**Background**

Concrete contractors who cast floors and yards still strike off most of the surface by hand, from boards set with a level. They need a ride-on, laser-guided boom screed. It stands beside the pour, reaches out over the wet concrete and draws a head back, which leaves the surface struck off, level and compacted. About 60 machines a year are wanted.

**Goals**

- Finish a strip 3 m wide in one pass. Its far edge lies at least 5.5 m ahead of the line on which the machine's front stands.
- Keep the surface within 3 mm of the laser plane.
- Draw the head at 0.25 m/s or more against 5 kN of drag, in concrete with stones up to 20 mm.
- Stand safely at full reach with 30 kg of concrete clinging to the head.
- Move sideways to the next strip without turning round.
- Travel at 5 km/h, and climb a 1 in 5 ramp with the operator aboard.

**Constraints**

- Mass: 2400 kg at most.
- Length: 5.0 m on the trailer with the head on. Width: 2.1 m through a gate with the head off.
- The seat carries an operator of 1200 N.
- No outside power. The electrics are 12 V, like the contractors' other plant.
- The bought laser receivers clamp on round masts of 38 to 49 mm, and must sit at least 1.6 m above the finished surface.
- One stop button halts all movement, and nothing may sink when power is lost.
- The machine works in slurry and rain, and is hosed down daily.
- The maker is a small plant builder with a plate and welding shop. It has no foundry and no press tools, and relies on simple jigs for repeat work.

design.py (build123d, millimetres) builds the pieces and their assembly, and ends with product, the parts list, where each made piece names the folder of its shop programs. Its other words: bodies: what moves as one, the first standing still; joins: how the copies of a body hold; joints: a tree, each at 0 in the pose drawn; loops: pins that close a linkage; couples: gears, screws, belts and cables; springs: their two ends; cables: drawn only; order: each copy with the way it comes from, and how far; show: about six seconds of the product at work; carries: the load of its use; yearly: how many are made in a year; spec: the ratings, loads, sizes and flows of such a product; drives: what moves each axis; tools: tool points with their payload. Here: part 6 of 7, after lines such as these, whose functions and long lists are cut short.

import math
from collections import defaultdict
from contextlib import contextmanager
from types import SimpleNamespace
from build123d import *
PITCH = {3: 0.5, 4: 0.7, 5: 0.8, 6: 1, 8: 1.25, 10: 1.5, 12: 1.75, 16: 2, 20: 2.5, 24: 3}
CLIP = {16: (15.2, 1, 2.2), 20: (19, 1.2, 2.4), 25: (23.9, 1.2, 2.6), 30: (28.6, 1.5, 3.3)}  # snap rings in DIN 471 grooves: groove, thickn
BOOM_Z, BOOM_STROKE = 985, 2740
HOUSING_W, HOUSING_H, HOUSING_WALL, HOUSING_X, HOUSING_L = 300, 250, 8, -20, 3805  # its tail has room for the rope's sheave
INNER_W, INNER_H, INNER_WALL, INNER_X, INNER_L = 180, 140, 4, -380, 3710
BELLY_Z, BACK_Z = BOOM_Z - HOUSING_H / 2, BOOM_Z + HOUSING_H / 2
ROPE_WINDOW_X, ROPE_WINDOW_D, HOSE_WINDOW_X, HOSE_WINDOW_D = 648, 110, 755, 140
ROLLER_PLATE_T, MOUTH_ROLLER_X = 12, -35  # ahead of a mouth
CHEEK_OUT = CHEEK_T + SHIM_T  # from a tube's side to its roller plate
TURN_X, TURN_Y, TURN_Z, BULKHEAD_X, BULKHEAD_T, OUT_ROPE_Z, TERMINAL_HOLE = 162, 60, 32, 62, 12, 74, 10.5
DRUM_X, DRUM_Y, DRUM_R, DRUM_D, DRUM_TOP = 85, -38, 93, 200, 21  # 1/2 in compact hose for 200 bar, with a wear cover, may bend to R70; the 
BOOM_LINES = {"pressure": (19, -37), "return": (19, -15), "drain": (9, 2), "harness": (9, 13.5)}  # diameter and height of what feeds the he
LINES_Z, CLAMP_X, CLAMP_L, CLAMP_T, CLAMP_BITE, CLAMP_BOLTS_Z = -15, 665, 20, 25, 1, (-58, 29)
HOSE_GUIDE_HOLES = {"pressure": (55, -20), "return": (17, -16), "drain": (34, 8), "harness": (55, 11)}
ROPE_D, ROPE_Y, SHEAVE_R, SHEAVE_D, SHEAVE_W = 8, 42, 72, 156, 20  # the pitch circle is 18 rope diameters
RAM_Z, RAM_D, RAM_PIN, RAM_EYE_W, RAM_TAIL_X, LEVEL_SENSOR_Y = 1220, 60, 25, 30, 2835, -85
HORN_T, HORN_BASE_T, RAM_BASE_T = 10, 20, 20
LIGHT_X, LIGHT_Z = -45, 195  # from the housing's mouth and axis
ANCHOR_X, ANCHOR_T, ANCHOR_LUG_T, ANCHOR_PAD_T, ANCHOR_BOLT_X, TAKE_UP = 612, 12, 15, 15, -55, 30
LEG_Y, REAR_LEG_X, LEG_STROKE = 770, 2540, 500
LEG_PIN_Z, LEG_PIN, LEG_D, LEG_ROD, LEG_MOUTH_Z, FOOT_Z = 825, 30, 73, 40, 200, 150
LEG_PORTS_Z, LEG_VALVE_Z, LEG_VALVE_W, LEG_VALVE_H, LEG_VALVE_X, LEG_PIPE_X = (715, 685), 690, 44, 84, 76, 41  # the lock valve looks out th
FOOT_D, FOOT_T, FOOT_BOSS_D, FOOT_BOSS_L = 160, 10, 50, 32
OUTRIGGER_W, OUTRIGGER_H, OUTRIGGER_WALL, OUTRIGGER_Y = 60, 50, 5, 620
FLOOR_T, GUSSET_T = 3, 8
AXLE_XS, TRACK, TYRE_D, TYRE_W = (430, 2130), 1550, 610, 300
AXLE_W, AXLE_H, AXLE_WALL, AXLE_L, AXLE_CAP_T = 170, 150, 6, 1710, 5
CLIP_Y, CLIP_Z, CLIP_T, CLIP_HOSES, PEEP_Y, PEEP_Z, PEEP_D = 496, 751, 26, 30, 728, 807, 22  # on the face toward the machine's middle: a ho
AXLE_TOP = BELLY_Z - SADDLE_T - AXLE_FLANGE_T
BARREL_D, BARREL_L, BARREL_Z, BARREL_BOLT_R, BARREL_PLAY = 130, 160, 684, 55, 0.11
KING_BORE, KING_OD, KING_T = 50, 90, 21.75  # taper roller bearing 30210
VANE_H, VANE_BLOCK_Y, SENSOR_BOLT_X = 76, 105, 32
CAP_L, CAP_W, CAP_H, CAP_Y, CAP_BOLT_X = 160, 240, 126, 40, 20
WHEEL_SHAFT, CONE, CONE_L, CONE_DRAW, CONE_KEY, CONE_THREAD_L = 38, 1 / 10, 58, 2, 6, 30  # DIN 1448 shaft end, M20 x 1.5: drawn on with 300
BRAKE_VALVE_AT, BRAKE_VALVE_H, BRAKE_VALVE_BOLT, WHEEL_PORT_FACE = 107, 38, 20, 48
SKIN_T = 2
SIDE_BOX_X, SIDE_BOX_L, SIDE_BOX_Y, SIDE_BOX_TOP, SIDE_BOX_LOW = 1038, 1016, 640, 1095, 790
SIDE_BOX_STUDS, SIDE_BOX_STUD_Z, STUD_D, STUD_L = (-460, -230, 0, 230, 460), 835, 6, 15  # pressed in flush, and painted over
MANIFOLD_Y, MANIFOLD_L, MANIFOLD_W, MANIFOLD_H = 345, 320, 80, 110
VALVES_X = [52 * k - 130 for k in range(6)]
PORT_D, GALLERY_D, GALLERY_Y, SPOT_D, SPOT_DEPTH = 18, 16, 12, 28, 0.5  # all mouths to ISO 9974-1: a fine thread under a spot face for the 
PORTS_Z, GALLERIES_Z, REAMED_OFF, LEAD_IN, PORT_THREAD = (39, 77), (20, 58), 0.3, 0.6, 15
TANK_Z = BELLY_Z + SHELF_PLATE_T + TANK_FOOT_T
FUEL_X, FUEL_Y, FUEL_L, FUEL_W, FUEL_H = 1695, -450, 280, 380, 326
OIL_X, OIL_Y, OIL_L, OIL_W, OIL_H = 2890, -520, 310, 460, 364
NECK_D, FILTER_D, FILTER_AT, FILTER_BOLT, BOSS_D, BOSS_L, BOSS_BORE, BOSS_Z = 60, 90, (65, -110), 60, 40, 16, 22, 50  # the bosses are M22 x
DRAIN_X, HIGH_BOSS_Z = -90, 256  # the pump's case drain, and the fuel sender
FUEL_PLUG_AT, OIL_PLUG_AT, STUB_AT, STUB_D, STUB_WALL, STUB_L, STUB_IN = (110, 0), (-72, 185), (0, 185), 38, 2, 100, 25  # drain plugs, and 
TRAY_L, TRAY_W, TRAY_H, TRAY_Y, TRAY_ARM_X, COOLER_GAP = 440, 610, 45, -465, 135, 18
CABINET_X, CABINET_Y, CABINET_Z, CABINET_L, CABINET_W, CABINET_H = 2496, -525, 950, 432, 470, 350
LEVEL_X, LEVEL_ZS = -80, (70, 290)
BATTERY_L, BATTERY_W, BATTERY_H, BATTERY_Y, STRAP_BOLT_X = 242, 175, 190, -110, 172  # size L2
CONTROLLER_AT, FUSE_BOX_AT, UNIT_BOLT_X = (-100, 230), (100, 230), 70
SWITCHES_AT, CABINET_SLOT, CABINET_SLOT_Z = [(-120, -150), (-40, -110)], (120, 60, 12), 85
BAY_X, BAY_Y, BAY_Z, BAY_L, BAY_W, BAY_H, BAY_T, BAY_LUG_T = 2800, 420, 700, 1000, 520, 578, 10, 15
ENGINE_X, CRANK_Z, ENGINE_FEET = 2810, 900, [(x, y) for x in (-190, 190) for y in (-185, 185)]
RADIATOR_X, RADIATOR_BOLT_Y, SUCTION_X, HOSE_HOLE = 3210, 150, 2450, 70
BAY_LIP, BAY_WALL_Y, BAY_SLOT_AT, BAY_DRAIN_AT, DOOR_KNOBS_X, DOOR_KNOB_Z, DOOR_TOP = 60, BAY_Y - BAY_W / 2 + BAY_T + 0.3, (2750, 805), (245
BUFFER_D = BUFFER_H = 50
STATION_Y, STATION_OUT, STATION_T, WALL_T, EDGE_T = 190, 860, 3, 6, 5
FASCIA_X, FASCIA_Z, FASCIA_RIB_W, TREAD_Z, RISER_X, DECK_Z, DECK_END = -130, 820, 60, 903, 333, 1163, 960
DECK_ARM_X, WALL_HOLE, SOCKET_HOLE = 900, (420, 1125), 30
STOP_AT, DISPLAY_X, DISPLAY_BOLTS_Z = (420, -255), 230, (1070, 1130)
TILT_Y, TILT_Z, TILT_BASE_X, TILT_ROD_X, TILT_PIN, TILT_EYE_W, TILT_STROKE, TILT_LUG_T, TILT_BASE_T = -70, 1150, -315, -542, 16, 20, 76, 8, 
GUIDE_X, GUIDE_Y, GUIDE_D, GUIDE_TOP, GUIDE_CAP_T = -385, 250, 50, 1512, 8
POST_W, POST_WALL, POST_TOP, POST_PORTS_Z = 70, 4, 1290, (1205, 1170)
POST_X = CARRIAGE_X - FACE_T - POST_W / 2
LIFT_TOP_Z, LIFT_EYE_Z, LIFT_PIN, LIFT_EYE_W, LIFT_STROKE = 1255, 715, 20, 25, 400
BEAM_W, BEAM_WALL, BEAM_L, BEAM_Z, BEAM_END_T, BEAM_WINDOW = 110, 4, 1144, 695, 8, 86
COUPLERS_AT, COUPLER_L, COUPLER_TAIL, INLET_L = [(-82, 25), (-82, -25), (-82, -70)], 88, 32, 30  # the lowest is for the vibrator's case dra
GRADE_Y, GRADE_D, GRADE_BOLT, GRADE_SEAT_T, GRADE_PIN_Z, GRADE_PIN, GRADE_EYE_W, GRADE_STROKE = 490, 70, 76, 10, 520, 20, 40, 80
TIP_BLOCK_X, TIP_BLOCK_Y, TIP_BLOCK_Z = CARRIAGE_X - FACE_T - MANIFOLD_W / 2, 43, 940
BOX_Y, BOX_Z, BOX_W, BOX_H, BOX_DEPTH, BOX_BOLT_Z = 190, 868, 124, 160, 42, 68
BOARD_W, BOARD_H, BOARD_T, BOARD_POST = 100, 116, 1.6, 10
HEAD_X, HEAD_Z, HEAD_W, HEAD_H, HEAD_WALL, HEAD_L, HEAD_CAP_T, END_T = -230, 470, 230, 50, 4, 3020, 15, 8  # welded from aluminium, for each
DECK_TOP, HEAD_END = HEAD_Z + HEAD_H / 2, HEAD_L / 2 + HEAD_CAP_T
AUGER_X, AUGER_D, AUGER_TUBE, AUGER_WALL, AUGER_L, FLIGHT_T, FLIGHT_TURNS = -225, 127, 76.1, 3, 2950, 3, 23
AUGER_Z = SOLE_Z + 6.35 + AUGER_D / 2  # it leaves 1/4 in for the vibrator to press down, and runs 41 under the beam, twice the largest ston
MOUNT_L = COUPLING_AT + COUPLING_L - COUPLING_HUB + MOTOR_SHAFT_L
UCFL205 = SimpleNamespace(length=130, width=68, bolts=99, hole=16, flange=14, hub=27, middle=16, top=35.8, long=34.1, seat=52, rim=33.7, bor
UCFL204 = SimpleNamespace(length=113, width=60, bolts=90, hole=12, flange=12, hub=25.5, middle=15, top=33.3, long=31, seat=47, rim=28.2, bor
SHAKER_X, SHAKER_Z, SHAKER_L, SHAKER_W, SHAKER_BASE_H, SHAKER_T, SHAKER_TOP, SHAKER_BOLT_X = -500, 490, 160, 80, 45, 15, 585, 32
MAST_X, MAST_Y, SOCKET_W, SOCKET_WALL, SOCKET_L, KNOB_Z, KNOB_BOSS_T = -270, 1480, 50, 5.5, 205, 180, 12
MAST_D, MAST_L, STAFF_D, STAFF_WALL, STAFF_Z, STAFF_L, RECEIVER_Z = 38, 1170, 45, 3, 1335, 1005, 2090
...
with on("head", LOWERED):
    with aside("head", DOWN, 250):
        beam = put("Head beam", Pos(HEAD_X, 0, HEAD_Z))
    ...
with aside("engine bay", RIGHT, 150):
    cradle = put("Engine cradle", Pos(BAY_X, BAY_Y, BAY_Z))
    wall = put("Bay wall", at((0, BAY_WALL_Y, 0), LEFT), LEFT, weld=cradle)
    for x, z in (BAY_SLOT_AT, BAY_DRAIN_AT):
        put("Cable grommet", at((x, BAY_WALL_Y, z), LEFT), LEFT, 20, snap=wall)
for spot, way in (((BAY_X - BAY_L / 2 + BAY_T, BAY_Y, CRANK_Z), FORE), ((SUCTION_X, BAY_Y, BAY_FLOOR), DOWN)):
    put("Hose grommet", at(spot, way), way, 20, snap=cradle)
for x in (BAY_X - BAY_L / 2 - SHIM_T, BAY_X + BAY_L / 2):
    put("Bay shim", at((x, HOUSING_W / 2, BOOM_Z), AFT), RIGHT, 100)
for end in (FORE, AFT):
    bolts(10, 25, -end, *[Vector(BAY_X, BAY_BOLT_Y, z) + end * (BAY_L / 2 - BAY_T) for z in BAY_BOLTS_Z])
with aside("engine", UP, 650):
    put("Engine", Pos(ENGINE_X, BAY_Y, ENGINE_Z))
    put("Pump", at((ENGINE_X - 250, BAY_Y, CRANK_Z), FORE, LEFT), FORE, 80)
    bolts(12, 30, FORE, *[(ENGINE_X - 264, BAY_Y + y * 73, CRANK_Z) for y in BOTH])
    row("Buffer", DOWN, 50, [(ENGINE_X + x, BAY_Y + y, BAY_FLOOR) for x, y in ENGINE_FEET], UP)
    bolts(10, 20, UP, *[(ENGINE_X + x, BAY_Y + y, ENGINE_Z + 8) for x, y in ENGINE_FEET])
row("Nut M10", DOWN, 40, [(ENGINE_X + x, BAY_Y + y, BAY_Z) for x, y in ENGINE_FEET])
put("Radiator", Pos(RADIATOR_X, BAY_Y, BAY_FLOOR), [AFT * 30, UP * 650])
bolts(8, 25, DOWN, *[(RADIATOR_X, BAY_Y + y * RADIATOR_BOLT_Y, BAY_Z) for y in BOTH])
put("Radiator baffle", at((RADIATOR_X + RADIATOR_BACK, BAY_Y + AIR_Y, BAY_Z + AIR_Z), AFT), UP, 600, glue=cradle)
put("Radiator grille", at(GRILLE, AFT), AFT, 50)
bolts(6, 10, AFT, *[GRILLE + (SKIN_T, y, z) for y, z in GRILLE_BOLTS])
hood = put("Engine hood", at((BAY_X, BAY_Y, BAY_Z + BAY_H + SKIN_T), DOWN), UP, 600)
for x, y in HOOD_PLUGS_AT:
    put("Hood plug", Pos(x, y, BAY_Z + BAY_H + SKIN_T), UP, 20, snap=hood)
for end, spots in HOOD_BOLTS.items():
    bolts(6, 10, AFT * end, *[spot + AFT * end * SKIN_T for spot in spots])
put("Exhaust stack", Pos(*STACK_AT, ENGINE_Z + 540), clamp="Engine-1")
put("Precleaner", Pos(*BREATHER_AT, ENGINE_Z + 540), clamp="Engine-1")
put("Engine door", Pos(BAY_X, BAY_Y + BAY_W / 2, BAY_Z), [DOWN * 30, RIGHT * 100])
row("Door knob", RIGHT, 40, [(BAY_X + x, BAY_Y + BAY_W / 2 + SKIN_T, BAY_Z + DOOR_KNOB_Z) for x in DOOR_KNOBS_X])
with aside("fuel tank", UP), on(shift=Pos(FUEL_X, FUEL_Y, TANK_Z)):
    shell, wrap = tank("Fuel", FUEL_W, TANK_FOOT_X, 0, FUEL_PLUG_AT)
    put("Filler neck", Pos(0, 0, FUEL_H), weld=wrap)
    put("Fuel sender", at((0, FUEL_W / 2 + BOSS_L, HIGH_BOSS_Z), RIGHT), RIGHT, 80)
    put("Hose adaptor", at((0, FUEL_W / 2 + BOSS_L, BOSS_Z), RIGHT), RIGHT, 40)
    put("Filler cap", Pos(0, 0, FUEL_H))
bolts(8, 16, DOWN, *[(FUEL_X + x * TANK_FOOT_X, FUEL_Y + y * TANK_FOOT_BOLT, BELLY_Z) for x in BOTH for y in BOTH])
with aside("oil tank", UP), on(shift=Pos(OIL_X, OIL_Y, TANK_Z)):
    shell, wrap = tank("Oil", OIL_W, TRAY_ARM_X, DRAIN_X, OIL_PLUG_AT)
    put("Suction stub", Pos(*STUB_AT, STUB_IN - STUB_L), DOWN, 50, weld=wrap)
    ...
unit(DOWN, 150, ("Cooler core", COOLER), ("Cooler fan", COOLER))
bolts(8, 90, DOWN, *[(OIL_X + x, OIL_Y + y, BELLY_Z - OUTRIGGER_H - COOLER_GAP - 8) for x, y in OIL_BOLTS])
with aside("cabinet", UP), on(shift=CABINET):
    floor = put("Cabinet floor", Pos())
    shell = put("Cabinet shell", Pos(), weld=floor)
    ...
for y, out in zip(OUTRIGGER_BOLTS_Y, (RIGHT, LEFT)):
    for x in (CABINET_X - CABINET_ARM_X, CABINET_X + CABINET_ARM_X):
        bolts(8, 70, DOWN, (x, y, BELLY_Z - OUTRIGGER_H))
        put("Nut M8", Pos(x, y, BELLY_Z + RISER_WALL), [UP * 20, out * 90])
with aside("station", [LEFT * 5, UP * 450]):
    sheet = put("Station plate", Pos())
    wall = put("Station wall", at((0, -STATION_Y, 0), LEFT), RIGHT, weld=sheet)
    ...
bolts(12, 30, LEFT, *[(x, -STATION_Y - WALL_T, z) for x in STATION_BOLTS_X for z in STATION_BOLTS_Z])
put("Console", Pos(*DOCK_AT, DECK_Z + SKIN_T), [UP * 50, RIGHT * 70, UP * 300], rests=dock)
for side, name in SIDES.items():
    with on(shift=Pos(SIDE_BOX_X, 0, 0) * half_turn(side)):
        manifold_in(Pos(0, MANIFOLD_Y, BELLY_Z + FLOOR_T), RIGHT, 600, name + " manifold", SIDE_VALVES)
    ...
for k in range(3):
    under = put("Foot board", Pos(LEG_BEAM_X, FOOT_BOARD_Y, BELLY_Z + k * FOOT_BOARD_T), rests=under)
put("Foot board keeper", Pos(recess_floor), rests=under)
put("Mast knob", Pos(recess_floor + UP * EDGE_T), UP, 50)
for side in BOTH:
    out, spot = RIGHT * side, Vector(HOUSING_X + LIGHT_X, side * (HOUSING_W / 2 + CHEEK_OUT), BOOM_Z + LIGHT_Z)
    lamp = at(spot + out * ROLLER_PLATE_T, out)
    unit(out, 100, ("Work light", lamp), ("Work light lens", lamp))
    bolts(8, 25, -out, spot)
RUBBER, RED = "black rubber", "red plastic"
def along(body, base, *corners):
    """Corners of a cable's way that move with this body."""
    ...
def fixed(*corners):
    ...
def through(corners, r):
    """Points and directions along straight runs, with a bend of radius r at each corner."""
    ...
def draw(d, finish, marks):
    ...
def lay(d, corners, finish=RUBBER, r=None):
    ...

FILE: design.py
def round_tail(x, y, r, z):
    """Aft beside the middle section, round its tail, and forward to the inner one."""
    side = math.copysign(r, y)
    return along("middle section", MIDDLE, (MIDDLE_TAIL + x + r, y + side, z), (MIDDLE_TAIL + x + r, y - side, z))


def through_boom(line):
    """Through the clamp and the housing's window, round the hose roller, through the guide and its spring, and with slack in waves to the boom's nose."""
    d, z = BOOM_LINES[line][0], BOOM_Z + BOOM_LINES[line][1]
    outer, (y, high) = -(HOUSING_W + d - CLAMP_BITE) / 2, HOSE_GUIDE_HOLES[line]
    waves = [(INNER_TAIL - 650 - 280 * k, -TILT_Y * (-1) ** k, z - 19) for k in range(10)]
    return (fixed((560, outer, z), (HOSE_WINDOW_X - 50, outer, z), (HOSE_WINDOW_X + 50, DRUM_Y - DRUM_R, z)) + round_tail(DRUM_X, DRUM_Y, DRUM_R, z)
            + along("middle section", MIDDLE, (MIDDLE_TAIL + 40, DRUM_Y + DRUM_R, z))
            + along("inner section", INNER, (INNER_TAIL + 60, y, BOOM_Z + high), (INNER_TAIL - 420, y, BOOM_Z + high), *waves, (INNER_X + 100, TILT_Y, z)))


# ---- two ropes 8 mm, 6 x 36, with a threaded terminal swaged on each end: one pulls the inner section out, the other pulls it in
x, z = mouth_turn.X - SHEAVE_R, mouth_turn.Z - SHEAVE_R
lay(ROPE_D, fixed(OUT_ROPE_END + FORE * 14) + along("middle section", MIDDLE, (x, ROPE_Y, OUT_ROPE_END.Z), (x, ROPE_Y, z))
    + along("inner section", INNER, OUT_ROPE_TAIL + FORE * 100, OUT_ROPE_TAIL + FORE * 14), "steel", SHEAVE_R)
lay(ROPE_D, fixed(IN_ROPE_END + AFT * 14) + round_tail(TURN_X, TURN_Y, SHEAVE_R, IN_ROPE_END.Z) + along("inner section", INNER, IN_ROPE_TAIL + AFT * 14), "steel", SHEAVE_R)

# ---- oil: tank, pump, right manifold, left manifold, head manifold, and back through cooler and filter
# At 3000 rpm the pump gives up to 70 l/min. The controller sets its pressure to suit the work, and its limiter takes 14.5 of the engine's 16 kW at most.
# A pass at 0.3 m/s takes 51 l/min at 145 bar (boom 9, auger 25, vibrator 15, grade 2): 14 kW at the shaft, of which 6 become heat. Driving at 6 km/h takes 66 l/min at 70 bar.
# The head's 42 l/min go through 1/2 in hoses at 5.5 m/s and lose 10 bar, the auger's 25 through 3/8 in and lose 4; main lines, valve, couplers, cooler and filter take 23.
# That leaves 108 bar at the auger's motor, for 150 N m. A grade correction of 10 mm/s opens its valve by a tenth, and tilt at full speed its valve by half.
# The cooler sheds 8 kW at 40 K over the air, and the thermometer switches its fan.
BLOCK_Z, GALLERY = BELLY_Z + FLOOR_T, MANIFOLD_Y - GALLERY_Y
BLOCK_FORE, BLOCK_AFT = SIDE_BOX_X - MANIFOLD_L / 2, SIDE_BOX_X + MANIFOLD_L / 2
P_Z, T_Z = (BLOCK_Z + z for z in GALLERIES_Z)
PUMP_END, COOLER_Z, FILTER_X = ENGINE_X - 420, BELLY_Z - OUTRIGGER_H - COOLER_GAP - 28, OIL_X + FILTER_AT[0]
STUB = Vector(OIL_X + STUB_AT[0], OIL_Y + STUB_AT[1], TANK_Z + STUB_IN - STUB_L)
lay(50, fixed(STUB, (STUB.X, STUB.Y, 545), (SUCTION_X, BAY_Y, 545), (SUCTION_X, BAY_Y, CRANK_Z - 70)), r=150)  # suction hose, bore 38: 1 m/s; its lap and clamp on the stub are left off
lay(19, fixed((PUMP_END, BAY_Y, CRANK_Z), (2000, BAY_Y, CRANK_Z), (1650, GALLERY, 835), (1500, GALLERY, 835), (1350, GALLERY, P_Z), (BLOCK_AFT, GALLERY, P_Z)))
lay(19, fixed((BLOCK_AFT, GALLERY, T_Z), (1330, GALLERY, T_Z), (1440, 270, 900), (1470, 270, 760), (1950, -340, 660), (2450, -340, 660), (2620, -410, COOLER_Z), (OIL_X - 160, -410, COOLER_Z)))
lay(19, fixed((FILTER_X, OIL_Y + 130, COOLER_Z), (FILTER_X, -225, COOLER_Z), (FILTER_X, -225, TANK_Z + OIL_H + 46), (FILTER_X, OIL_Y + FILTER_AT[1] + 76, TANK_Z + OIL_H + 46)))
for k, z in enumerate((P_Z, T_Z)):
    lay(19, fixed((BLOCK_FORE, GALLERY, z), (650 - 35 * k, GALLERY, z), (650 - 35 * k, GALLERY, 740 - 25 * k), (1430 + 35 * k, -GALLERY, 740 - 25 * k), (1430 + 35 * k, -GALLERY, z), (BLOCK_AFT, -GALLERY, z)))
    way, y = through_boom(("pressure", "return")[k]), TIP_BLOCK_Y + GALLERIES_Z[k]
    high, x = BOOM_Z + BOOM_LINES[("pressure", "return")[k]][1], -700 - 22 * k
    draw(19, RUBBER, through(fixed((BLOCK_FORE, -GALLERY, z), (790, -GALLERY, z), (560, -360, high)) + way + along("carriage", INNER, (-560, TILT_Y, high)), DRUM_R)
         + through(along("carriage", INNER, (-570, TILT_Y, high), (x, TILT_Y, high), (x, y, 690), (TIP_BLOCK_X + GALLERY_Y, y, 690), (TIP_BLOCK_X + GALLERY_Y, y, TIP_BLOCK_Z - MANIFOLD_L / 2)), 72))


def into_bay(x):
    """Under the housing and through the bay wall's lower grommet; x counts from its middle."""
    x, z = BAY_SLOT_AT[0] + x, BAY_SLOT_AT[1] - 15
    return fixed((x - 40, -100, z), (x, 60, z), (x, 210, z))


PUMP_FACE = BAY_Y - 175  # of the injection pump
lay(10, fixed((FUEL_X, FUEL_Y + FUEL_W / 2 + BOSS_L + 10, TANK_Z + BOSS_Z), (FUEL_X, -196, TANK_Z + BOSS_Z), (1800, -196, 915), (2290, -205, 915), (2290, -205, 785)) + into_bay(30)
    + fixed((2800, 205, ENGINE_Z + 270), (2800, PUMP_FACE, ENGINE_Z + 270)))  # fuel
SENDER = Vector(FUEL_X, FUEL_Y + FUEL_W / 2 + BOSS_L + 20, TANK_Z + HIGH_BOSS_Z)
lay(8, fixed(SENDER + DOWN * 8, (FUEL_X, -188, SENDER.Z - 8), (1800, -188, 935), (2275, -188, 935), (2275, -188, 770)) + into_bay(15) + fixed((2770, 205, ENGINE_Z + 300), (2770, PUMP_FACE, ENGINE_Z + 300)))  # its return
DRAIN = Vector(OIL_X + DRAIN_X, OIL_Y + OIL_W / 2 + BOSS_L + 10, TANK_Z + HIGH_BOSS_Z)
lay(13, fixed((SUCTION_X, BAY_Y - 56, CRANK_Z), (SUCTION_X, 200, CRANK_Z), (SUCTION_X, 200, DRAIN.Z), (2670, 0, DRAIN.Z), (2670, -200, DRAIN.Z), (DRAIN.X, -200, DRAIN.Z), DRAIN))  # the pump's case drain
lay(25, fixed((2950, BAY_Y - 85, ENGINE_Z + 400), (2950, BAY_Y - 185, ENGINE_Z + 400), (RADIATOR_X - 35, BAY_Y - 175, ENGINE_Z + 445)))  # coolant, to the radiator
lay(25, fixed((RADIATOR_X - 35, BAY_Y + 120, 730), (3065, BAY_Y + 120, 730), (3065, BAY_Y + 120, 930), (3065, BAY_Y + 25, 1013)))  # and back to the water pump


# ---- a pair of hoses from each chassis valve
def from_valve(side, valve, k, lane):
    """Out of a work port, and down through the side box's floor."""
    x, y, z = SIDE_BOX_X + VALVES_X[valve], side * (440 + 30 * k), BLOCK_Z + PORTS_Z[k]
    return fixed((x, side * (MANIFOLD_Y + MANIFOLD_W / 2), z), (x, y, z), (x, y, lane)), y


for side, name in SIDES.items():
    for k, apart in enumerate(BOTH):
        for end, axle, way, valves in (("front", AXLE_XS[0], -1, (0, 1)), ("rear", AXLE_XS[1], 1, (5, 4))):
            start, y = from_valve(side, valves[0], k, 795)
            x, face, z = axle + way * apart * 17, axle - way * (AXLE_W + CLIP_T) / 2, CLIP_Z - apart * CLIP_HOSES / 2
            lay(13, start + fixed((axle - way * 330, y, 795), (axle - way * 200, side * (390 - 20 * k), z), (face, side * (390 - 20 * k), z), (face, side * (555 + 20 * k), z), (face, side * (555 + 20 * k), 872),
                                  (x, side * (555 + 20 * k), 872), (x, side * (TRACK / 2 - VANE_BLOCK_Y - 18), 872)), r=40)
            start, y = from_valve(side, valves[1], k, 770)
            leg = FRAME * Pos(axle, side * TRACK / 2, 0) * half_turn(-side)
            drop = through(start + fixed((axle - way * 260, y, 770), (axle - way * 130, y, 672), (axle, y, 672), (axle, y, 620)), 48)
            lead = through(along(f"{end} {name} fork", leg, (290 + 16 * k, 130, 520 + 16 * k), (293, apart * -9, 500 + 16 * k), (293, apart * -9, TYRE_D / 2 + WHEEL_PORT_FACE + BRAKE_VALVE_H)), 48)
            draw(13, RUBBER, drop + lead)  # this free loop is as long as either end of the steering's range needs
        start, y = from_valve(side, 2, k, 745)
        out, port = y + side * 60, LEG_PORTS_Z[k]
        lay(13, start + fixed((760, out, 745), (600, out, 672), (300, out, 672), (150, out, port), (150, side * LEG_Y, port), (LEG_VALVE_X, side * LEG_Y, port)))
for k, port in enumerate(LEG_PORTS_Z):
    start, y = from_valve(-1, 3, k, 745)
    lay(13, start + fixed((1500, y - 60, 745), (1950, y - 60, 672), (2400, y - 60, 672), (2680, y + 120, port), (2680, 0, port), (REAR_LEG_X + LEG_VALVE_X, 0, port)))
    start, y = from_valve(1, 3, k, 745)
    x, top = 1890 + 30 * k, RAM_Z + 44
    lay(13, start + fixed((x - 200, y, 745), (x, 190, 745), (x, 190, top - 60), (2200, 100 + 20 * k, top), (RAM_TAIL_X - 335 + 40 * k, 100 + 20 * k, top), (RAM_TAIL_X - 335 + 40 * k, 25, top)))

# ---- a pair of hoses from each valve of the head; those of auger and vibrator part at the couplers, which let the head come off
SLEEVE_WAY = [Vector(spot) for spot in ((-460, 800, 690), (-420, 1020, 600), (-385, 1250, 590), (-350, 1480, 630))]
lay(45, along("head", LOWERED, *SLEEVE_WAY), "#4a4d50 plastic")  # the sleeve round the auger's hoses
COUPLER_SPOTS = [(GUIDE_X + x, BEAM_Z + z) for x, z in COUPLERS_AT]
SHAKER_FACE, AUGER_PORTS_Y = SHAKER_W / 2 + SHAKER_T, HEAD_END + END_T + MOUNT_L + 70


def to_left_coupler(k):
    """In a loop that lets the lift beam rise, and into the side of the coupler's block."""
    (x, z), y = COUPLER_SPOTS[k], (INLET_L - BEAM_L) / 2
    return along("lift beam", LOWERED, (-700 - 16 * k, -80 - 30 * k, z - 20), (x - 130, -380, z), (x - 130, y, z), (x - 22, y, z))


def to_shaker(k, y, port):
    """From the plug in a left coupler, under the lift beam to the shaker's motor."""
    (x, z), plug = COUPLER_SPOTS[k], INLET_L + COUPLER_L - 10 - BEAM_L / 2
    return (along("lift beam", LOWERED, (x, plug, z), (x, plug + 130 - 40 * k, z))
            + along("head", LOWERED, (x - 20, -230 - 40 * k, 575), (-320 + 16 * k, -90 - 20 * k, 575), (-320 + 16 * k, y - 40, 575), (-385, y, SHAKER_Z), (SHAKER_X + port, y, SHAKER_Z)))


for k, apart in enumerate(BOTH):
    y = TIP_BLOCK_Y + PORTS_Z[k]
    port = [along("carriage", INNER, (TIP_BLOCK_X - MANIFOLD_W / 2, y, TIP_BLOCK_Z - x), (reach - 16 * k, y, TIP_BLOCK_Z - x)) for x, reach in zip(VALVES_X, (-637, -672, -757, -722, -750, -647))]
    x = TILT_BASE_X - (120, 36)[k]
    lay(10, port[0] + along("carriage", INNER, (-637 - 16 * k, y, 1245), (x, y, 1245)) + along("tilt barrel", INNER, (x, TILT_Y, 1245), (x, TILT_Y, TILT_Z + 33)))
    lay(10, port[1] + along("carriage", INNER, ((-672, -727)[k], 0, POST_PORTS_Z[k]), (POST_X - 58, 0, POST_PORTS_Z[k])))
    lay(15, port[2] + to_left_coupler(k))
    lay(15, to_shaker(k, SHAKER_FACE + 38 + 22 * k, 41))
    x, z = COUPLER_SPOTS[k]
    plate = BEAM_L / 2 + BEAM_END_T
    lay(15, port[4] + along("lift beam", LOWERED, (-750 - 16 * k, 160, z - 20), (x - 40, 330, z), (x, 400, z), (x, plate - COUPLER_TAIL, z)))
    lay(15, along("lift beam", LOWERED, (x, plate + COUPLER_L, z), (x, plate + COUPLER_L + 40, z))
        + along("head", LOWERED, *[spot + FORE * 8 * apart for spot in SLEEVE_WAY], (AUGER_X - apart * 14, AUGER_PORTS_Y, 630), (AUGER_X - apart * 14, AUGER_PORTS_Y, AUGER_Z + 53)))
    for side, valve in ((1, 3), (-1, 5)):  # to the grade cylinders
        lay(10, port[valve] + along("lift beam", LOWERED, (-690, side * 260, 850 + 16 * k), (GUIDE_X + apart * 15, side * GRADE_Y, 930), (GUIDE_X + apart * 15, side * GRADE_Y, GRADE_TOP)))

# ---- the shaker motor's case drain has a line of its own to the tank, where it joins the pump's
high = BOOM_Z + BOOM_LINES["drain"][1]
lay(9, to_shaker(2, SHAKER_FACE + 109, 52))
draw(9, RUBBER, through(fixed((2730, -200, DRAIN.Z), (2730, -200, 925), (2640, -158, 925), (2400, -158, 872), (1660, -158, 872), (1590, -213, 832), (1384, -213, 832), (1384, -213, high), (1000, -250, high)), 33)
     + through(fixed((900, -262, high), (760, -345, high), (560, -345, high)) + through_boom("drain") + along("carriage", INNER, (-600, TILT_Y, high)), DRUM_R)
     + through(along("carriage", INNER, (-610, TILT_Y, high), (-740, TILT_Y, high)) + to_left_coupler(2), 33))

# Supply: a 12 V 60 Ah battery, charged by the engine's 40 A alternator. Its minus goes to the engine block; its plus goes through the isolator to the fuse box.
#   starter rail, 12 V 250 A for seconds: fuse box to starter and alternator (red and black, 35 mm2)
#   logic rail, 12 V 5 A, on with the key switch: controller, display, fuel sender and indicator, oil thermometer, and the frame's sensors: four of steering angle,
#       three of leg pressure, boom length and tilt; the antenna reaches the controller's radio, which takes its orders from the console
#   valve rail, 12 V 30 A, through the safety relay, which either stop button or a lost radio link drops: all coils and the engine's fuel solenoid,
#       and by the boom harness, behind a 10 A fuse, the driver board, two receivers, the head's tilt sensor, and the position sensors of lift and both grade cylinders
#       the sensors share one CAN bus with controller, display and board; it loops through the sockets of each cylinder
#       the controller drives the twelve chassis valves (legs, steering, wheels, boom; 1.2 A each) by the two valve looms, and the pump's pressure by its own lead
#       the driver board drives the six valves of the head (tilt, lift, two grade, auger, vibrator; 1.2 A each) by the head loom, with dither and the current held to 1%;
#           it clamps a load dump and spikes on the bus, has a fuse for each valve, and opens its own main switch if a coil takes current unasked
#       in a pass the lift follows the boom's sag, 80 at full reach, and so keeps the grade cylinders in mid stroke for the laser
#       without current each valve shuts P and opens both hoses to tank: the lock valves hold each cylinder, and the wheel motors' spring brakes come on
#   accessory rail, 12 V 20 A: cooler fan 12 A and two work lights 1.5 A each, from relays in the fuse box
BACK_WALL = CABINET_Y + CABINET_W / 2
POST_Y, POST_Z, STEM_Z = CABINET_Y + BATTERY_Y + 58, CABINET_Z + SKIN_T + BATTERY_H + 18, CABINET_Z + CABINET_H - 40
ISOLATOR, KEY = (Vector(CABINET_X + x, CABINET_Y + y, STEM_Z) for x, y in SWITCHES_AT)
SLOT_Z, LOOM_Y, LOOM_Z = CABINET_Z + CABINET_SLOT_Z, MANIFOLD_Y - 34.5, BLOCK_Z + MANIFOLD_H + 45


def socket(unit_at, x, deep, y=None):
    """Down from a socket of the controller or the fuse box, and out of the cabinet as far as y."""
    spot = Vector(CABINET_X + unit_at[0] + x, BACK_WALL - SKIN_T - deep, CABINET_Z + unit_at[1] - (91 if unit_at == CONTROLLER_AT else 81))
    low = SLOT_Z + 26 - deep
    return fixed(spot, (spot.X, spot.Y, low), *([(spot.X, y, low)] if y else []))


def on_top(start, y, to):
    """Up to the housing's back and forward along it, over the deck's arm."""
    x, back = start[-1][1].X, BACK_Z + 5
    return start + fixed((x, start[-1][1].Y, back + 10), (x - 60, y, back + 10), (x - 200, y, back), *([(1060, y, back), (950, y, back + 52), (850, y, back + 52), (740, y, back)] if to < 700 else []), (to, y, back))


def to_sensor(axle, side):
    y = side * (TRACK / 2 - 141)
    return fixed((axle, side * 260, 890), (axle, y, 890), (axle, y, BARREL_Z + BARREL_L + VANE_H + 13), (axle, side * (TRACK / 2 - 38), BARREL_Z + BARREL_L + VANE_H + 13))


def to_valves(side):
    return fixed((1660, side * 228, 885 if side < 0 else 795), (1590, side * 228, 832), (1420, side * 228, 832), (1420, side * 228, LOOM_Z), (1260, side * LOOM_Y, LOOM_Z), (SIDE_BOX_X + VALVES_X[0], side * LOOM_Y, LOOM_Z))

plus, minus = (Vector(CABINET_X + x * 92, POST_Y, POST_Z) for x in BOTH)
lay(9, fixed(plus, plus + UP * 40, ISOLATOR + DOWN * 40, ISOLATOR), RED)
fuse = socket(FUSE_BOX_AT, -38, 28)
lay(9, fuse + fixed((fuse[-1][1].X, -440, SLOT_Z), (2440, -440, STEM_Z + 15), (2320, -560, STEM_Z + 15), (2320, ISOLATOR.Y, STEM_Z + 15), ISOLATOR + (-11, 0, 15)), RED)
fuse = socket(FUSE_BOX_AT, -24, 28)
lay(5, fuse + fixed((fuse[-1][1].X, -420, SLOT_Z), (KEY.X + 60, -500, STEM_Z - 35), KEY + DOWN * 35, KEY))
lay(7, socket(FUSE_BOX_AT, -12, 28) + socket(CONTROLLER_AT, 40, 28)[::-1], RED)
lay(9, socket(FUSE_BOX_AT, 40, 28, -235) + fixed((2650, -235, 920), (2560, -235, 880), (2560, -235, 775)) + into_bay(-28)
    + fixed((2722, 210, 1075), (2530, 210, 1075), (2530, BAY_Y + 140, 1075), (2760, BAY_Y + 140, 1075), (2760, BAY_Y + 140, ENGINE_Z + 240)), RED)  # starter
lay(9, fixed(minus, minus + UP * 45, (2680, -480, POST_Z + 45), (2680, -400, SLOT_Z - 15), (2625, -330, SLOT_Z - 15), (2625, -215, SLOT_Z - 15), (2545, -215, 900), (2545, -215, 790))
    + into_bay(-44) + fixed((2706, 215, 940), (2706, BAY_Y - 115, 940)))
lay(7, socket(FUSE_BOX_AT, 28, 14, -250) + fixed((2560, -250, 900), (2560, -250, 780), (2680, -500, 730), (OIL_X - 148, -500, 730)))  # cooler fan
lay(7, socket(FUSE_BOX_AT, 14, 14, -180) + fixed((2575, -180, 900), (2575, -180, 780)) + into_bay(45) + fixed((2840, 205, ENGINE_Z + 245), (2840, PUMP_FACE, ENGINE_Z + 245)))  # fuel solenoid and engine switches
lay(5, socket(CONTROLLER_AT, 28, 28) + fixed((2424, -400, SLOT_Z), (2310, -450, SLOT_Z), (2310, -728, 1130), (CABINET_X + LEVEL_X, -728, 1130), (CABINET_X + LEVEL_X, CABINET_Y - CABINET_W / 2 + 10, 1130)))  # fuel indicator
z = BAY_DRAIN_AT[1]
lay(5, socket(CONTROLLER_AT, 16, 21, -180) + fixed((2412, -180, z), (2412, BAY_Y, z), (2412, BAY_Y, CRANK_Z + 95)))  # the pump's solenoid
lay(5, socket(CONTROLLER_AT, 24, 21, -225) + fixed((2700, -215, 960), (OIL_X, -215, TANK_Z + BOSS_Z), (OIL_X, OIL_Y + OIL_W / 2 + BOSS_L + 30, TANK_Z + BOSS_Z)))  # oil thermometer
z = BACK_Z + RAM_BASE_T + 20
lay(5, socket(CONTROLLER_AT, 32, 21, -160) + fixed((2640, -160, z + 10), (RAM_TAIL_X, -165, z), (RAM_TAIL_X, LEVEL_SENSOR_Y - 46, z)))  # the frame's tilt sensor
lay(5, socket(CONTROLLER_AT, 40, 21, -170) + fixed((2600, -170, 1180), (2700, -60, RAM_Z + 80), (RAM_TAIL_X - 45, 0, RAM_Z + 80), (RAM_TAIL_X - 45, 0, RAM_Z + 44)))  # boom length
z = LEG_VALVE_Z - 30
lay(5, socket(CONTROLLER_AT, 40, 14, -200) + fixed((2450, -200, z), (2650, -120, z), (2650, 0, z), (REAR_LEG_X + LEG_VALVE_X, 0, z)))  # leg pressure; the front ones branch off the steering sensors' leads
for side in BOTH:
    lay(5, fixed((AXLE_XS[0], side * 260, 890), (250, side * 260, 890), (250, side * 260, z), (125, side * 400, z), (125, side * LEG_Y, z), (LEG_VALVE_X, side * LEG_Y, z)))
lay(5, socket(CONTROLLER_AT, 30, 14, -172) + fixed((1900, -172, 1047), (FUEL_X, -172, SENDER.Z + 8), SENDER + UP * 8))
lay(9, socket(CONTROLLER_AT, -40, 28, -235) + fixed((2250, -235, 885)) + to_valves(-1))
lay(9, socket(CONTROLLER_AT, -28, 28, -220) + fixed((2260, -185, 880), (1960, -185, 880), (1900, -185, 795), (1800, 228, 795)) + to_valves(1))
lay(5, socket(CONTROLLER_AT, -40, 14, -255) + fixed((2250, -255, 1000), (AXLE_XS[1], -200, 940)) + to_sensor(AXLE_XS[1], -1)[1:])
lay(5, on_top(socket(CONTROLLER_AT, -30, 14, -165), -60, AXLE_XS[1]) + fixed((AXLE_XS[1], 175, BACK_Z + 5), (AXLE_XS[1], 175, 890)) + to_sensor(AXLE_XS[1], 1)[1:])
lay(5, on_top(socket(CONTROLLER_AT, -20, 14, -165), -68, AXLE_XS[0]) + fixed((AXLE_XS[0], 175, BACK_Z + 5), (AXLE_XS[0], 175, 890)) + to_sensor(AXLE_XS[0], 1)[1:])
lay(5, on_top(socket(CONTROLLER_AT, -10, 14, -165), -124, 520) + fixed((WALL_HOLE[0] + 6, -124, WALL_HOLE[1] - 4), (WALL_HOLE[0] + 6, -225, WALL_HOLE[1] - 4), (AXLE_XS[0], -225, 890)) + to_sensor(AXLE_XS[0], -1)[1:])
lay(6, on_top(socket(FUSE_BOX_AT, -40, 14, -165), -116, 520) + fixed((WALL_HOLE[0] - 4, -116, WALL_HOLE[1]), (*STOP_AT, WALL_HOLE[1]), (*STOP_AT, DECK_Z)))
lay(6, on_top(socket(CONTROLLER_AT, 10, 14, -165), -108, DISPLAY_X) + fixed((DISPLAY_X, -130, 1240), (DISPLAY_X, -STATION_Y - WALL_T, 1240)))
lay(5, on_top(socket(CONTROLLER_AT, 20, 14, -165), -76, RAM_TAIL_X - 2680) + fixed((RAM_TAIL_X - 2680, -76, RAM_Z + 78), (RAM_TAIL_X - 2680, -10, RAM_Z + 78)))
for side, x, y in ((-1, -30, -100), (1, -20, -92)):
    lamp = Vector(HOUSING_X + LIGHT_X + 28, side * (HOUSING_W / 2 + CHEEK_OUT + ROLLER_PLATE_T + 49), BOOM_Z + LIGHT_Z)
    lay(5, on_top(socket(FUSE_BOX_AT, x, 14, -165), y, 300) + fixed((200, side * 150, BACK_Z + 14), (100, side * 170, lamp.Z), (40, lamp.Y, lamp.Z), lamp))


# ---- the boom harness, and what leaves the driver board
def gland(k, low):
    """From a plug on the board down through a gland."""
    return along("carriage", INNER * BOX, (BOX_GLANDS[k], 12 - BOARD_H / 2, BOX_GLAND_Z), (BOX_GLANDS[k], low - BOX_Z, BOX_GLAND_Z))


high = BOOM_Z + BOOM_LINES["harness"][1]
draw(9, RUBBER, through(socket(CONTROLLER_AT, -14, 28, -200) + fixed((2280, -168, 900), (1660, -168, 885), (1590, -200, 832), (1400, -200, 832), (1400, -200, high), (1000, -250, high)), 33)
     + through(fixed((900, -262, high), (760, -345, high), (560, -345, high)) + through_boom("harness") + along("carriage", INNER, (-610, TILT_Y, high)), DRUM_R)
     + through(along("carriage", INNER, (-620, TILT_Y, high), (-720, TILT_Y, high), (-720, 144, 735), (-560, 148, 735)) + gland(4, 735)[::-1], 33))
loom = TIP_BLOCK_X + 34.5, TIP_BLOCK_Y + MANIFOLD_H + 45
lay(9, gland(3, 738) + along("carriage", INNER, (*loom, 738), (*loom, TIP_BLOCK_Z - VALVES_X[0])))
SENSOR_PLUG = Vector(TILT_SENSOR_AT[0] - 46, TILT_SENSOR_AT[1], DECK_TOP + 28)
x, z = POST_X - 49, LIFT_TOP_Z - 125
lay(5, gland(2, 720) + along("carriage", INNER, (x, 125, 720), (x, 10, 720), (x, 10, z)))
lay(5, along("carriage", INNER, (x, -10, z), (x, -10, 880)) + along("lift beam", LOWERED, (-640, -60, 720), (-620, -170, 700))
    + along("head", LOWERED, (-560, SENSOR_PLUG.Y, 600), (-420, SENSOR_PLUG.Y, SENSOR_PLUG.Z), SENSOR_PLUG))


def coil(body, start, end, sag, turns=34, radius=17):
    """A coiled lead that sags between two points."""
    marks = []
    for k in range(4 * turns + 1):
        t = k / 4 / turns
        run = end - start + DOWN * (4 * sag * (1 - 2 * t))
        way = run.normalized()
        out = way.cross(AFT).normalized().rotate(Axis((0, 0, 0), way), 90 * k)
        marks.append((body, start + (end - start) * t + DOWN * (4 * sag * t * (1 - t)) + out * radius, (way.cross(out) * (2 * math.pi * radius * turns) + run).normalized()))
    return marks


for side, k in ((-1, 1), (1, 0)):
    plug = Vector(MAST_X, side * (MAST_Y - 80), RECEIVER_Z - 126)
    spring = coil("head", *[spot for _, spot in along("head", LOWERED, (-300, side * 700, 900), plug + (0, side * -30, -150))], 170)
    inner, outer = (Vector(GUIDE_X, side * (GRADE_Y + y), GRADE_TOP + 13) for y in (-20, 20))
    across = [(-420, 330, 800), (-320, 330, 790), (-300, 200, 760), (-315, -330, 760)] if side < 0 else []
    lay(5, gland(k, 735) + along("lift beam", LOWERED, (-490, 330, 870), *across, inner + (0, side * -70, 45), inner + UP * 45, inner))
    lead = through(along("lift beam", LOWERED, outer, outer + UP * 60, outer + (30, side * 90, 75)), 18)
    tail = through(along("head", LOWERED, plug + DOWN * 40, plug), 18)
    draw(5, RUBBER, lead + spring + tail)


# ======================================================================== what the pieces are made of, and what is bought

S355, S235, ALUMINIUM, ACETAL = "structural steel S355", "mild steel S235", "aluminium 6061-T6", "acetal (POM)"
DARK, WHITE, BLACK, ZINC = "#2a3038 paint", "white paint", "#17181a paint", "zinc steel"
MADE = {
    (S355, DARK): """Housing tube, Housing end, Cheek pad, Leg beam, Leg guide, Leg strap, Outrigger, Short outrigger, Crush sleeve, Axle saddle, Tank shelf, Bay lug, Station block, Ram base,
        Ram lug, Ram cradle, Ram strap, Anchor pad, Foot plate, Foot boss, Foot board post, Middle tube, Inner tube, Housing roller plate, Middle roller plate, Horn base, Boom horn,
        Middle tail plate, Turn shelf, Inner tail plate, Tail bulkhead, Tail packer, Nose plate, Tilt base, Tilt horn, Fork top, Fork side, Fork back, Carrier cheek, Motor plate, Station wall,
        Tread edge, Deck gusset, Carriage cheek, Carriage face, Carriage web, Guide sleeve, Tilt lug, Lift beam, Beam end, Grade seat, Lift lug, Slide box,
        Bearing plate, Drive plate, Auger tube, Auger stub, Auger hub, Shaker shaft, Shaker weight, Rope anchor, Anchor lug, Leg gusset,
        Station plate, Riser hatch, Fascia rib, Leg guard, Plow, Plow wing, Motor wing, Wing gusset, Leg beam cap, Tread rest""",
    (S235, DARK): "Leg channel, Side floor, Tank tray, Lift post, Motor mount, Console dock, Step, Step bracket",
    (S355, WHITE): "Axle beam, Axle cap, Axle flange, Kingpin barrel, Tank foot, Tank boss, Suction stub, Filter flange, Cabinet tab, Cabinet riser, Rail foot, Front rail, Side rail, Gauge boss",
    (S235, WHITE): """Steering cover, Side cover, Valve hood, Fuel tank shell, Fuel tank wrap, Oil tank shell, Oil tank wrap, Cabinet shell, Cabinet floor, Cabinet back,
        Cabinet door, Engine cradle, Bay wall, Engine hood, Engine door, Radiator grille""",
    (S235, ZINC): "Battery strap, Pad shim, Cheek shim, Carrier shim, Bay shim",
    (S355, ZINC): "Hub washer, Travel pin, Travel keeper, Foot board keeper",
    ("alloy steel 42CrMo4", "chrome"): "Guide rod",
    (S355, "chrome"): "Guide plug",
    ("steel C45", ZINC): "Rope sheave, Wheel hub",
    ("steel C45", "blackened steel"): "Housing roller, Middle roller, Middle tail roller, Inner tail roller",
    ("alloy steel 42CrMo4", "steel"): "Kingpin, Middle tail axle, Inner tail axle, " + ", ".join(PINS),
    (ACETAL, "black plastic"): "Middle button, Inner button, Side pad, Top pad, Hose roller, Roller spacer, Tail spacer, Long spacer, Short spacer, Guide bush, Slide pad, Grade block, Hose guide",
    (ALUMINIUM, "aluminium"): "Hose clamp, Manifold, Mast staff, Mast collar, Guide cap, Arm tie",
    (ALUMINIUM, DARK): """Head beam, Head cap, Auger skirt, Sensor pad, Plow pad, Yoke cheek, Yoke lug, Slotted yoke lug, Slide post, Vibrator arm, Arm foot, Beam rib, Mast foot, Mast socket,
        Socket gusset, Knob boss, Mast tube, Vibrator cap, Buffer block, Block shield, Shaker base, Shaker foot, Bearing cheek, Motor cheek""",
    ("aluminium 5052-H32", DARK): "Shaker guard, Guard back",
    ("aluminium 6063-T6", DARK): "Vibrator plate",
    ("stainless steel 304", "stainless steel"): "Wear strip",
    ("spring steel", ZINC): "Hose spring, Lead spring",
    ("FR4", "green plastic"): "Driver board",
}
pieces = {name.strip(): {"folder": name.strip().lower().replace(" ", "_"), "material": material, "finish": finish} for (material, finish), names in MADE.items() for name in names.split(",")}


def thread(male, d, start, way, length, pitch=None):
    return {"male": male, "d": d, "pitch": pitch or PITCH[d], "from": list(Vector(start)), "to": list(Vector(start) + way * length)}


def stud(d, length, pitch=None):
    return [thread(True, d, (0, 0, 0), DOWN, length, pitch)]


def tapped(d, length, way, *spots, pitch=None):
    return [thread(False, d, spot, way, length, pitch) for spot in spots]


def grub_threads(size):
    return [thread(False, 6, spot, way, (size.rim - size.shaft) / 2) for spot, way in grubs(size)]


def buy(title, **parts):
    """One article; each of its parts is (material, finish, grams) or (material, finish, grams, threads)."""
    for name, (material, finish, grams, *threads) in parts.items():
        pieces[name.replace("_", " ")] = {"bought": title, "material": material, "finish": finish, "grams": grams, **({"threads": threads[0]} if threads else {})}


for name in places:
    kind, _, size = name.partition(" ")
    if kind == "Bolt":
        d, length = (int(n) for n in size[1:].split("x"))
        buy(f"hex flange bolt M{d} x {length}, class 8.8, zinc plated, with locking patch, DIN 6921", **{name: ("steel", ZINC, round(0.0055 * d * d * (length + 2.8 * d)), stud(d, length))})
    elif kind in ("Screw", "Nut"):
        pieces[name] = {"bought": f"{'ISO4762' if kind == 'Screw' else 'ISO7040'} {size}"}
for d, (groove, thick, _) in CLIP.items():
    buy(f"shaft snap ring without lugs for a {d} shaft, groove {groove} x {thick + 0.1:.1f}", **{f"Retaining ring {d}": ("spring steel", "blackened steel", round(d * d / 270, 1))})
    pieces[f"Retaining ring {d}"]["flexible"] = True
pieces.update({name: {"bought": "ISO4026 " + size} for name, size in (("Set screw", "M8x10"), ("Grub screw", "M6x5"), ("Bush screw", "M6x8"), ("Track plug", "M10x8"))})  # all set with thread locker
ROD, RACE, PLASTIC = ("steel", "chrome"), ("bearing steel 100Cr6", "bright steel"), ("PA6", "black plastic")
buy("hydraulic cylinder 63/40 x 500 with lock valve and pressure sensor (CAN, 12 V 0.03 A), 210 bar", Leg_cylinder=("steel", DARK, 9000), Leg_rod=(*ROD, 6600, [thread(True, 24, (0, 0, LEG_PISTON_Z - FOOT_Z - FOOT_T - FOOT_BOSS_L), UP, 28)]))
buy("hydraulic cylinder 50/35 x 2740 with end cushions, position sensor (CAN, 12 V 0.05 A), counterbalance valve, a 70 bar relief on the cap side and a 145 bar relief in the rod side's line, ahead of the counterbalance valve, 210 bar",
    Boom_cylinder=("steel", DARK, 26200, tapped(12, 12, FORE, (66, 0, 2680), (66, 0, 2728), pitch=1)), Boom_rod=(*ROD, 22500))

buy("hydraulic cylinder 45/25 x 400 with lock valve and position sensor (CAN, 12 V 0.05 A), 210 bar", Lift_cylinder=("steel", DARK, 4250), Lift_rod=(*ROD, 2270))
buy("hydraulic cylinder 40/20 x 76 with lock valve, 210 bar", Tilt_cylinder=("steel", DARK, 1200), Tilt_rod=(*ROD, 620))
buy("hydraulic cylinder 55/40 x 80, flange mounted, with lock valve and position sensor (CAN, 12 V 0.05 A), 210 bar", Grade_cylinder=("steel", DARK, 3700), Grade_rod=(*ROD, 2600))
buy("hydraulic vane actuator, 180 deg, 900 N m, with holding valves and hollow keyed shaft",
    Steering_actuator=("cast iron", BLACK, 7500, tapped(6, 14, DOWN, *[(x * CAP_BOLT_X, VANE_BLOCK_Y, AXLE_TOP + CAP_H - SKIN_T - BARREL_Z - BARREL_L) for x in BOTH], *[(x * (SENSOR_BOLT_X + 8), 0, VANE_H) for x in BOTH])),
    Steering_rotor=("steel", "steel", 1500))
buy("orbital hydraulic wheel motor, 300 cm3, 800 N m, keyed cone shaft 38 to DIN 1448, with a spring-applied brake, released at 20 bar through its port face",
    Wheel_motor=("cast iron", BLACK, 16000, tapped(8, 16, RIGHT, *[(x * BRAKE_VALVE_BOLT, -WHEEL_PORT_FACE, BRAKE_VALVE_AT) for x in BOTH])),
    Wheel_shaft=("steel", "steel", 2800, [thread(True, 20, (0, 0, CONE_DRAW - WHEEL_SHOULDER - CONE_L), DOWN, CONE_THREAD_L, 1.5)]))
buy("all-metal lock nut M20 x 1.5, class 10, DIN 980", Hub_nut=("steel", ZINC, 70, tapped(20, 20, UP, (0, 0, 0), pitch=1.5)))
buy("motor-mounted double counterbalance valve with 170 bar cross-port relief, and a brake shuttle on the hoses' side", Brake_valve=("steel", ZINC, 1300))
buy("wheel 12 x 10, five bolts on 114.3, with foam-filled turf tyre 24 x 12-12", Wheel_rim=("steel", WHITE, 9000), Tyre=("rubber", "black rubber", 48000))
buy("orbital hydraulic motor, 100 cm3, SAE A flange, keyed shaft 25.4, high-pressure shaft seal", Auger_motor=("cast iron", BLACK, 5200), Auger_motor_shaft=("steel", "steel", 600))
buy("hydraulic gear motor, 5 cm3, SAE AA flange, with case drain, compensated flow regulator 15 l/min, relief 140 bar and make-up check; front bearing for 2 kN, shaft 16 with flat",
    Shaker_motor=("aluminium", BLACK, 2100), Shaker_motor_shaft=("steel", "steel", 260))  # the regulator holds it at 3000 rpm, where that bearing carries 1.5 kN
buy("flexible jaw coupling, size 28, 160 N m (320 peak), keyed bores 25 and 25.4", Auger_coupling=("cast iron", BLACK, 1100))
buy("parallel key DIN 6885 A 8 x 7 x 28", Auger_key=("steel", "steel", 11))
buy("press-in rod wiper 50 x 58 x 7, polyurethane in a steel case", Rod_wiper=("TPU", "black plastic", 14))
pieces["Grade washer"] = {"bought": "ISO7089 M20"}
pieces["Pad screw"] = {"bought": "ISO7380 M6x16"}
buy("taper roller bearing 30210, 50 x 90 x 21.75", Taper_cup=(*RACE, 178), Taper_cone=(*RACE, 362))
buy("two-bolt flange bearing for a 25 shaft, to UCFL205, tapped for two grub screws", Auger_bearing_housing=("cast iron", BLACK, 430), Auger_bearing_outer_ring=(*RACE, 105), Auger_bearing_inner_ring=(*RACE, 86, grub_threads(UCFL205)))
buy("two-bolt flange bearing for a 20 shaft, to UCFL204, tapped for two grub screws", Shaker_bearing_housing=("cast iron", BLACK, 300), Shaker_bearing_outer_ring=(*RACE, 88), Shaker_bearing_inner_ring=(*RACE, 72, grub_threads(UCFL204)))
buy("radial shaft seal 62 x 90 x 10, NBR", Kingpin_seal=("rubber NBR", "black rubber", 45))
buy("self-locking slotted nut M50 x 1.5, KM10", Kingpin_nut=("steel", "steel", 140, tapped(KING_BORE, 11, UP, (0, 0, 0), pitch=1.5)))
buy("parallel key DIN 6885 A 12 x 8 x 63", Kingpin_key=("steel", "steel", 46))
buy("wrapped composite bush 30 x 34 x 30", Roller_bush=("steel", "bronze", 45))
buy("wrapped composite bush 30 x 34 x 20", Sheave_bush=("steel", "bronze", 30))
buy("flanged composite bush 30 x 34 x 16, flange 42", Pivot_bush=("steel", "bronze", 30))
buy("rubber buffer mount 50 x 50 M10, 40 Shore A, 150 N/mm, stud 28 mm and tapped hole", Buffer=("rubber NR", "black rubber", 190, stud(10, 28) + tapped(10, 14, DOWN, (0, 0, BUFFER_H))))
for name, size, grams in (("Rail plug", "27 x 3", 4), ("Mast plug", "38 x 3", 7), ("Staff plug", "45 x 3", 10)):
    buy(f"push-in end plug for a round tube {size}", **{name: ("PE", "black plastic", grams)})
buy("snap-in hole plug 32 for 2 mm sheet", Hood_plug=(*PLASTIC, 4))
buy("push-in cap for a square opening 86 x 86", Beam_cap=("PE", "#b4b6b8 plastic", 28))
buy("oblong edge grommet for an opening 120 x 60 in 2 mm sheet", Cable_grommet=("rubber EPDM", "black rubber", 18))
buy("twin hose clamp with cover plate for two 13 hoses, DIN 3015-3", Hose_clip=("PP", "white plastic", 45))
buy("open grommet 70 x 56 for 10 mm plate", Hose_grommet=("rubber NBR", "black rubber", 22))
buy("open grommet 140 x 134 for 8 mm plate", Window_grommet=("rubber NBR", "black rubber", 25))
buy("clamp-on hose stop for a 19 hose, holds 800 N", Hose_stop=("aluminium", "aluminium", 60))
buy("clamp-on hose stop for a 9 hose or cable, holds 200 N", Lead_stop=("aluminium", "aluminium", 9))
pieces["Cover stud"] = {"bought": f"STUD M{STUD_D}x{STUD_L}"}
buy("bulkhead lock nut M20 x 1.5", Bulkhead_nut=("steel", ZINC, 15, tapped(20, 6, UP, (0, 0, 0), pitch=1.5)))
buy("steel sealing washer 6.7 x 11 x 1 with a bonded lip", Sealing_washer=("steel", ZINC, 0.5))
buy("hollow bolt M10 x 20 with its seals, for a level gauge", Gauge_bolt=("steel", ZINC, 24, stud(10, 20)))
buy("side-mounted fuel level sender M22 x 1.5 with return port, 12 V 0.05 A", Fuel_sender=("aluminium", "aluminium", 160, stud(BOSS_BORE, BOSS_L, 1.5)))
buy("hose adaptor M22 x 1.5 with profile seal, ISO 9974-2, bore 8", Hose_adaptor=("steel", ZINC, 95, stud(BOSS_BORE, BOSS_L, 1.5)))
buy("magnetic drain plug M22 x 1.5 with profile seal, ISO 9974-4", Drain_plug=("steel", ZINC, 45, stud(BOSS_BORE, 12, 1.5)))
buy("oil temperature sensor M22 x 1.5, 12 V 0.01 A", Oil_thermometer=("brass", "brass", 110, stud(BOSS_BORE, 14, 1.5)))
buy("star knob 50 with stud M10 x 30", Mast_knob=(*PLASTIC, 50, stud(10, 30)))
buy("star knob 50 with stud M10 x 15", Door_knob=(*PLASTIC, 42, stud(10, 15)))
buy("polyethylene stabiliser pad 400 x 400 x 50, with a recess 170 x 12 for a round foot, a ribbed underside and a hand slot 100 x 30 in its middle", Foot_board=("PE", "black plastic", 6770))
buy("clamping lever 80 with stud M10 x 20", Mast_lever=("zinc", BLACK, 110, stud(10, 20)))
buy("swaged threaded terminal M10 for 8 mm wire rope", Rope_terminal=("steel", ZINC, 55, stud(10, 28)))
buy("swaged tensioning stud M10 x 60 for 8 mm wire rope", Rope_adjuster=("steel", ZINC, 75, stud(10, 2 * TAKE_UP)))
buy("right-hand helicoid auger flighting 127 x 76, pitch 127, 3 thick", Auger_flight=(S235, DARK, 4750))
for name, flow in (("Valve", "40 l/min"), ("Grade valve", "15 l/min to the cap side and 7 to the rod side"), ("Fine valve", "2 l/min")):  # all for the same cavity
    buy(f"screw-in proportional 4/3 cartridge valve, pressure compensated, motor spool (P shut, A and B open to T in neutral), {flow}, hysteresis 3% with dither, 250 bar, two coils 12 V 1.2 A",
        **{name: ("steel", "blackened steel", 620, stud(20, 12, 1.5))})
buy("port plug M20 x 1.5 with profile seal, ISO 9974-4", Port_plug=("steel", ZINC, 35, stud(20, 12, 1.5)))
buy("flat-face bulkhead quick coupler with its plug, M20 x 1.5, 250 bar", Coupler=("steel", ZINC, 300, stud(20, COUPLER_TAIL, 1.5)))
buy("flat-face quick coupler on a 90 deg bulkhead block, with its plug, M20 x 1.5, 250 bar", Angle_coupler=("steel", ZINC, 350, stud(20, 16, 1.5)))
buy("pressure gauge 63, 250 bar, M12 x 1", Pressure_gauge=("stainless steel", "stainless steel", 200, stud(12, 10, 1)))
buy("diesel engine, three cylinders, 0.9 l, 18.6 kW at 3600 rpm, governed to 3000 (16 kW), with starter, 12 V 40 A alternator, pusher fan, lagged silencer and air cleaner", Engine=("cast iron", "#3c4650 paint", 88000, tapped(12, 24, AFT, *[(-250, y * 73, CRANK_Z - ENGINE_Z) for y in BOTH])))
buy("axial piston pump, 25 cm3, with electro-proportional pressure control 20 to 180 bar (12 V 1.2 A), torque limiter 46 N m and relief valve, SAE B flange", Pump=("cast iron", BLACK, 16000))
buy("closed-cell EPDM foam strip 25 x 60, heat resistant, joined to a frame", Radiator_baffle=("foam EPDM", "black rubber", 330))
buy("engine radiator 400 x 520 with fan shroud and coolant bottle", Radiator=("aluminium", BLACK, 9500, tapped(8, 18, UP, *[(0, y * RADIATOR_BOLT_Y, 0) for y in BOTH])))
buy("clamp-on exhaust stack 50 with rain flap", Exhaust_stack=("steel", BLACK, 600))
buy("clamp-on air precleaner 100", Precleaner=(*PLASTIC, 350))
buy("oil cooler, 0.2 kW/K, with fan 12 V 12 A", Cooler_core=("aluminium", "grey paint", 7500), Cooler_fan=("PA6", "#1f3f8f plastic", 2500))
buy("tank-top return filter with filler and breather, 10 micron, 80 l/min", Return_filter=("aluminium", "aluminium", 1900))
buy("weld-on filler neck M60 x 3", Filler_neck=(S235, WHITE, 150, [thread(True, NECK_D, (0, 0, 26), DOWN, 20, 3)]))
buy("vented fuel cap M60 x 3", Filler_cap=("PA6", "#7a1c20 plastic", 130, tapped(NECK_D, 16, UP, (0, 0, 10), pitch=3)))
buy("oil level gauge, bolts 220 apart", Oil_gauge=("aluminium", "aluminium", 170))
buy("LED fuel level bar, 12 V 0.1 A", Fuel_indicator=(*PLASTIC, 90))
buy("starter battery L2, 12 V 60 Ah", Battery=("PP", "black plastic", 15500))
buy("sealed mobile controller with radio receiver, CAN, 32 current-controlled and protected valve outputs, 12 V", Controller=("aluminium", "aluminium", 1100))
buy("sealed fuse and relay box with main fuse 60 A and safety relay 12 V 40 A", Fuse_box=(*PLASTIC, 700))
buy("battery isolator switch, 12 V 250 A", Isolator=(*PLASTIC, 150, stud(22, 40, 1)))
buy("key switch, 12 V 30 A", Key_switch=(*PLASTIC, 120, stud(22, 40, 1)))
buy("panel nut M22 x 1", Switch_nut=("brass", "brass", 20, tapped(22, 7, UP, (0, 0, 0), pitch=1)))
buy("emergency stop button in a box, two break contacts 12 V 6 A", Stop_box=("PC", "yellow plastic", 160, tapped(6, 14, UP, (24, 0, 0), (-24, 0, 0))), Stop_button=("PC", "red plastic", 30))
buy("radio console with two joysticks, switches, stop button and its own battery", Console=(*PLASTIC, 1500))
buy("7 inch CAN display on its post, 12 V 0.6 A", Display=(*PLASTIC, 1700))
buy("LED work light, 12 V 18 W", Work_light=("aluminium", BLACK, 520, tapped(8, 16, UP, (0, 0, 0))), Work_light_lens=("PC", "clear", 25))
buy("stub antenna for the radio control, M12 x 1", Antenna=(*PLASTIC, 60, stud(12, 10, 1)))
buy("laser receiver, 360 deg, CAN, 12 V 0.5 A, with mast clamp", Receiver=("PC", "#5a1216 plastic", 2300), Receiver_window=("PC", "black plastic", 60))
buy("two-axis tilt sensor, CAN, 12 V 0.05 A", Tilt_sensor=("aluminium", BLACK, 250))
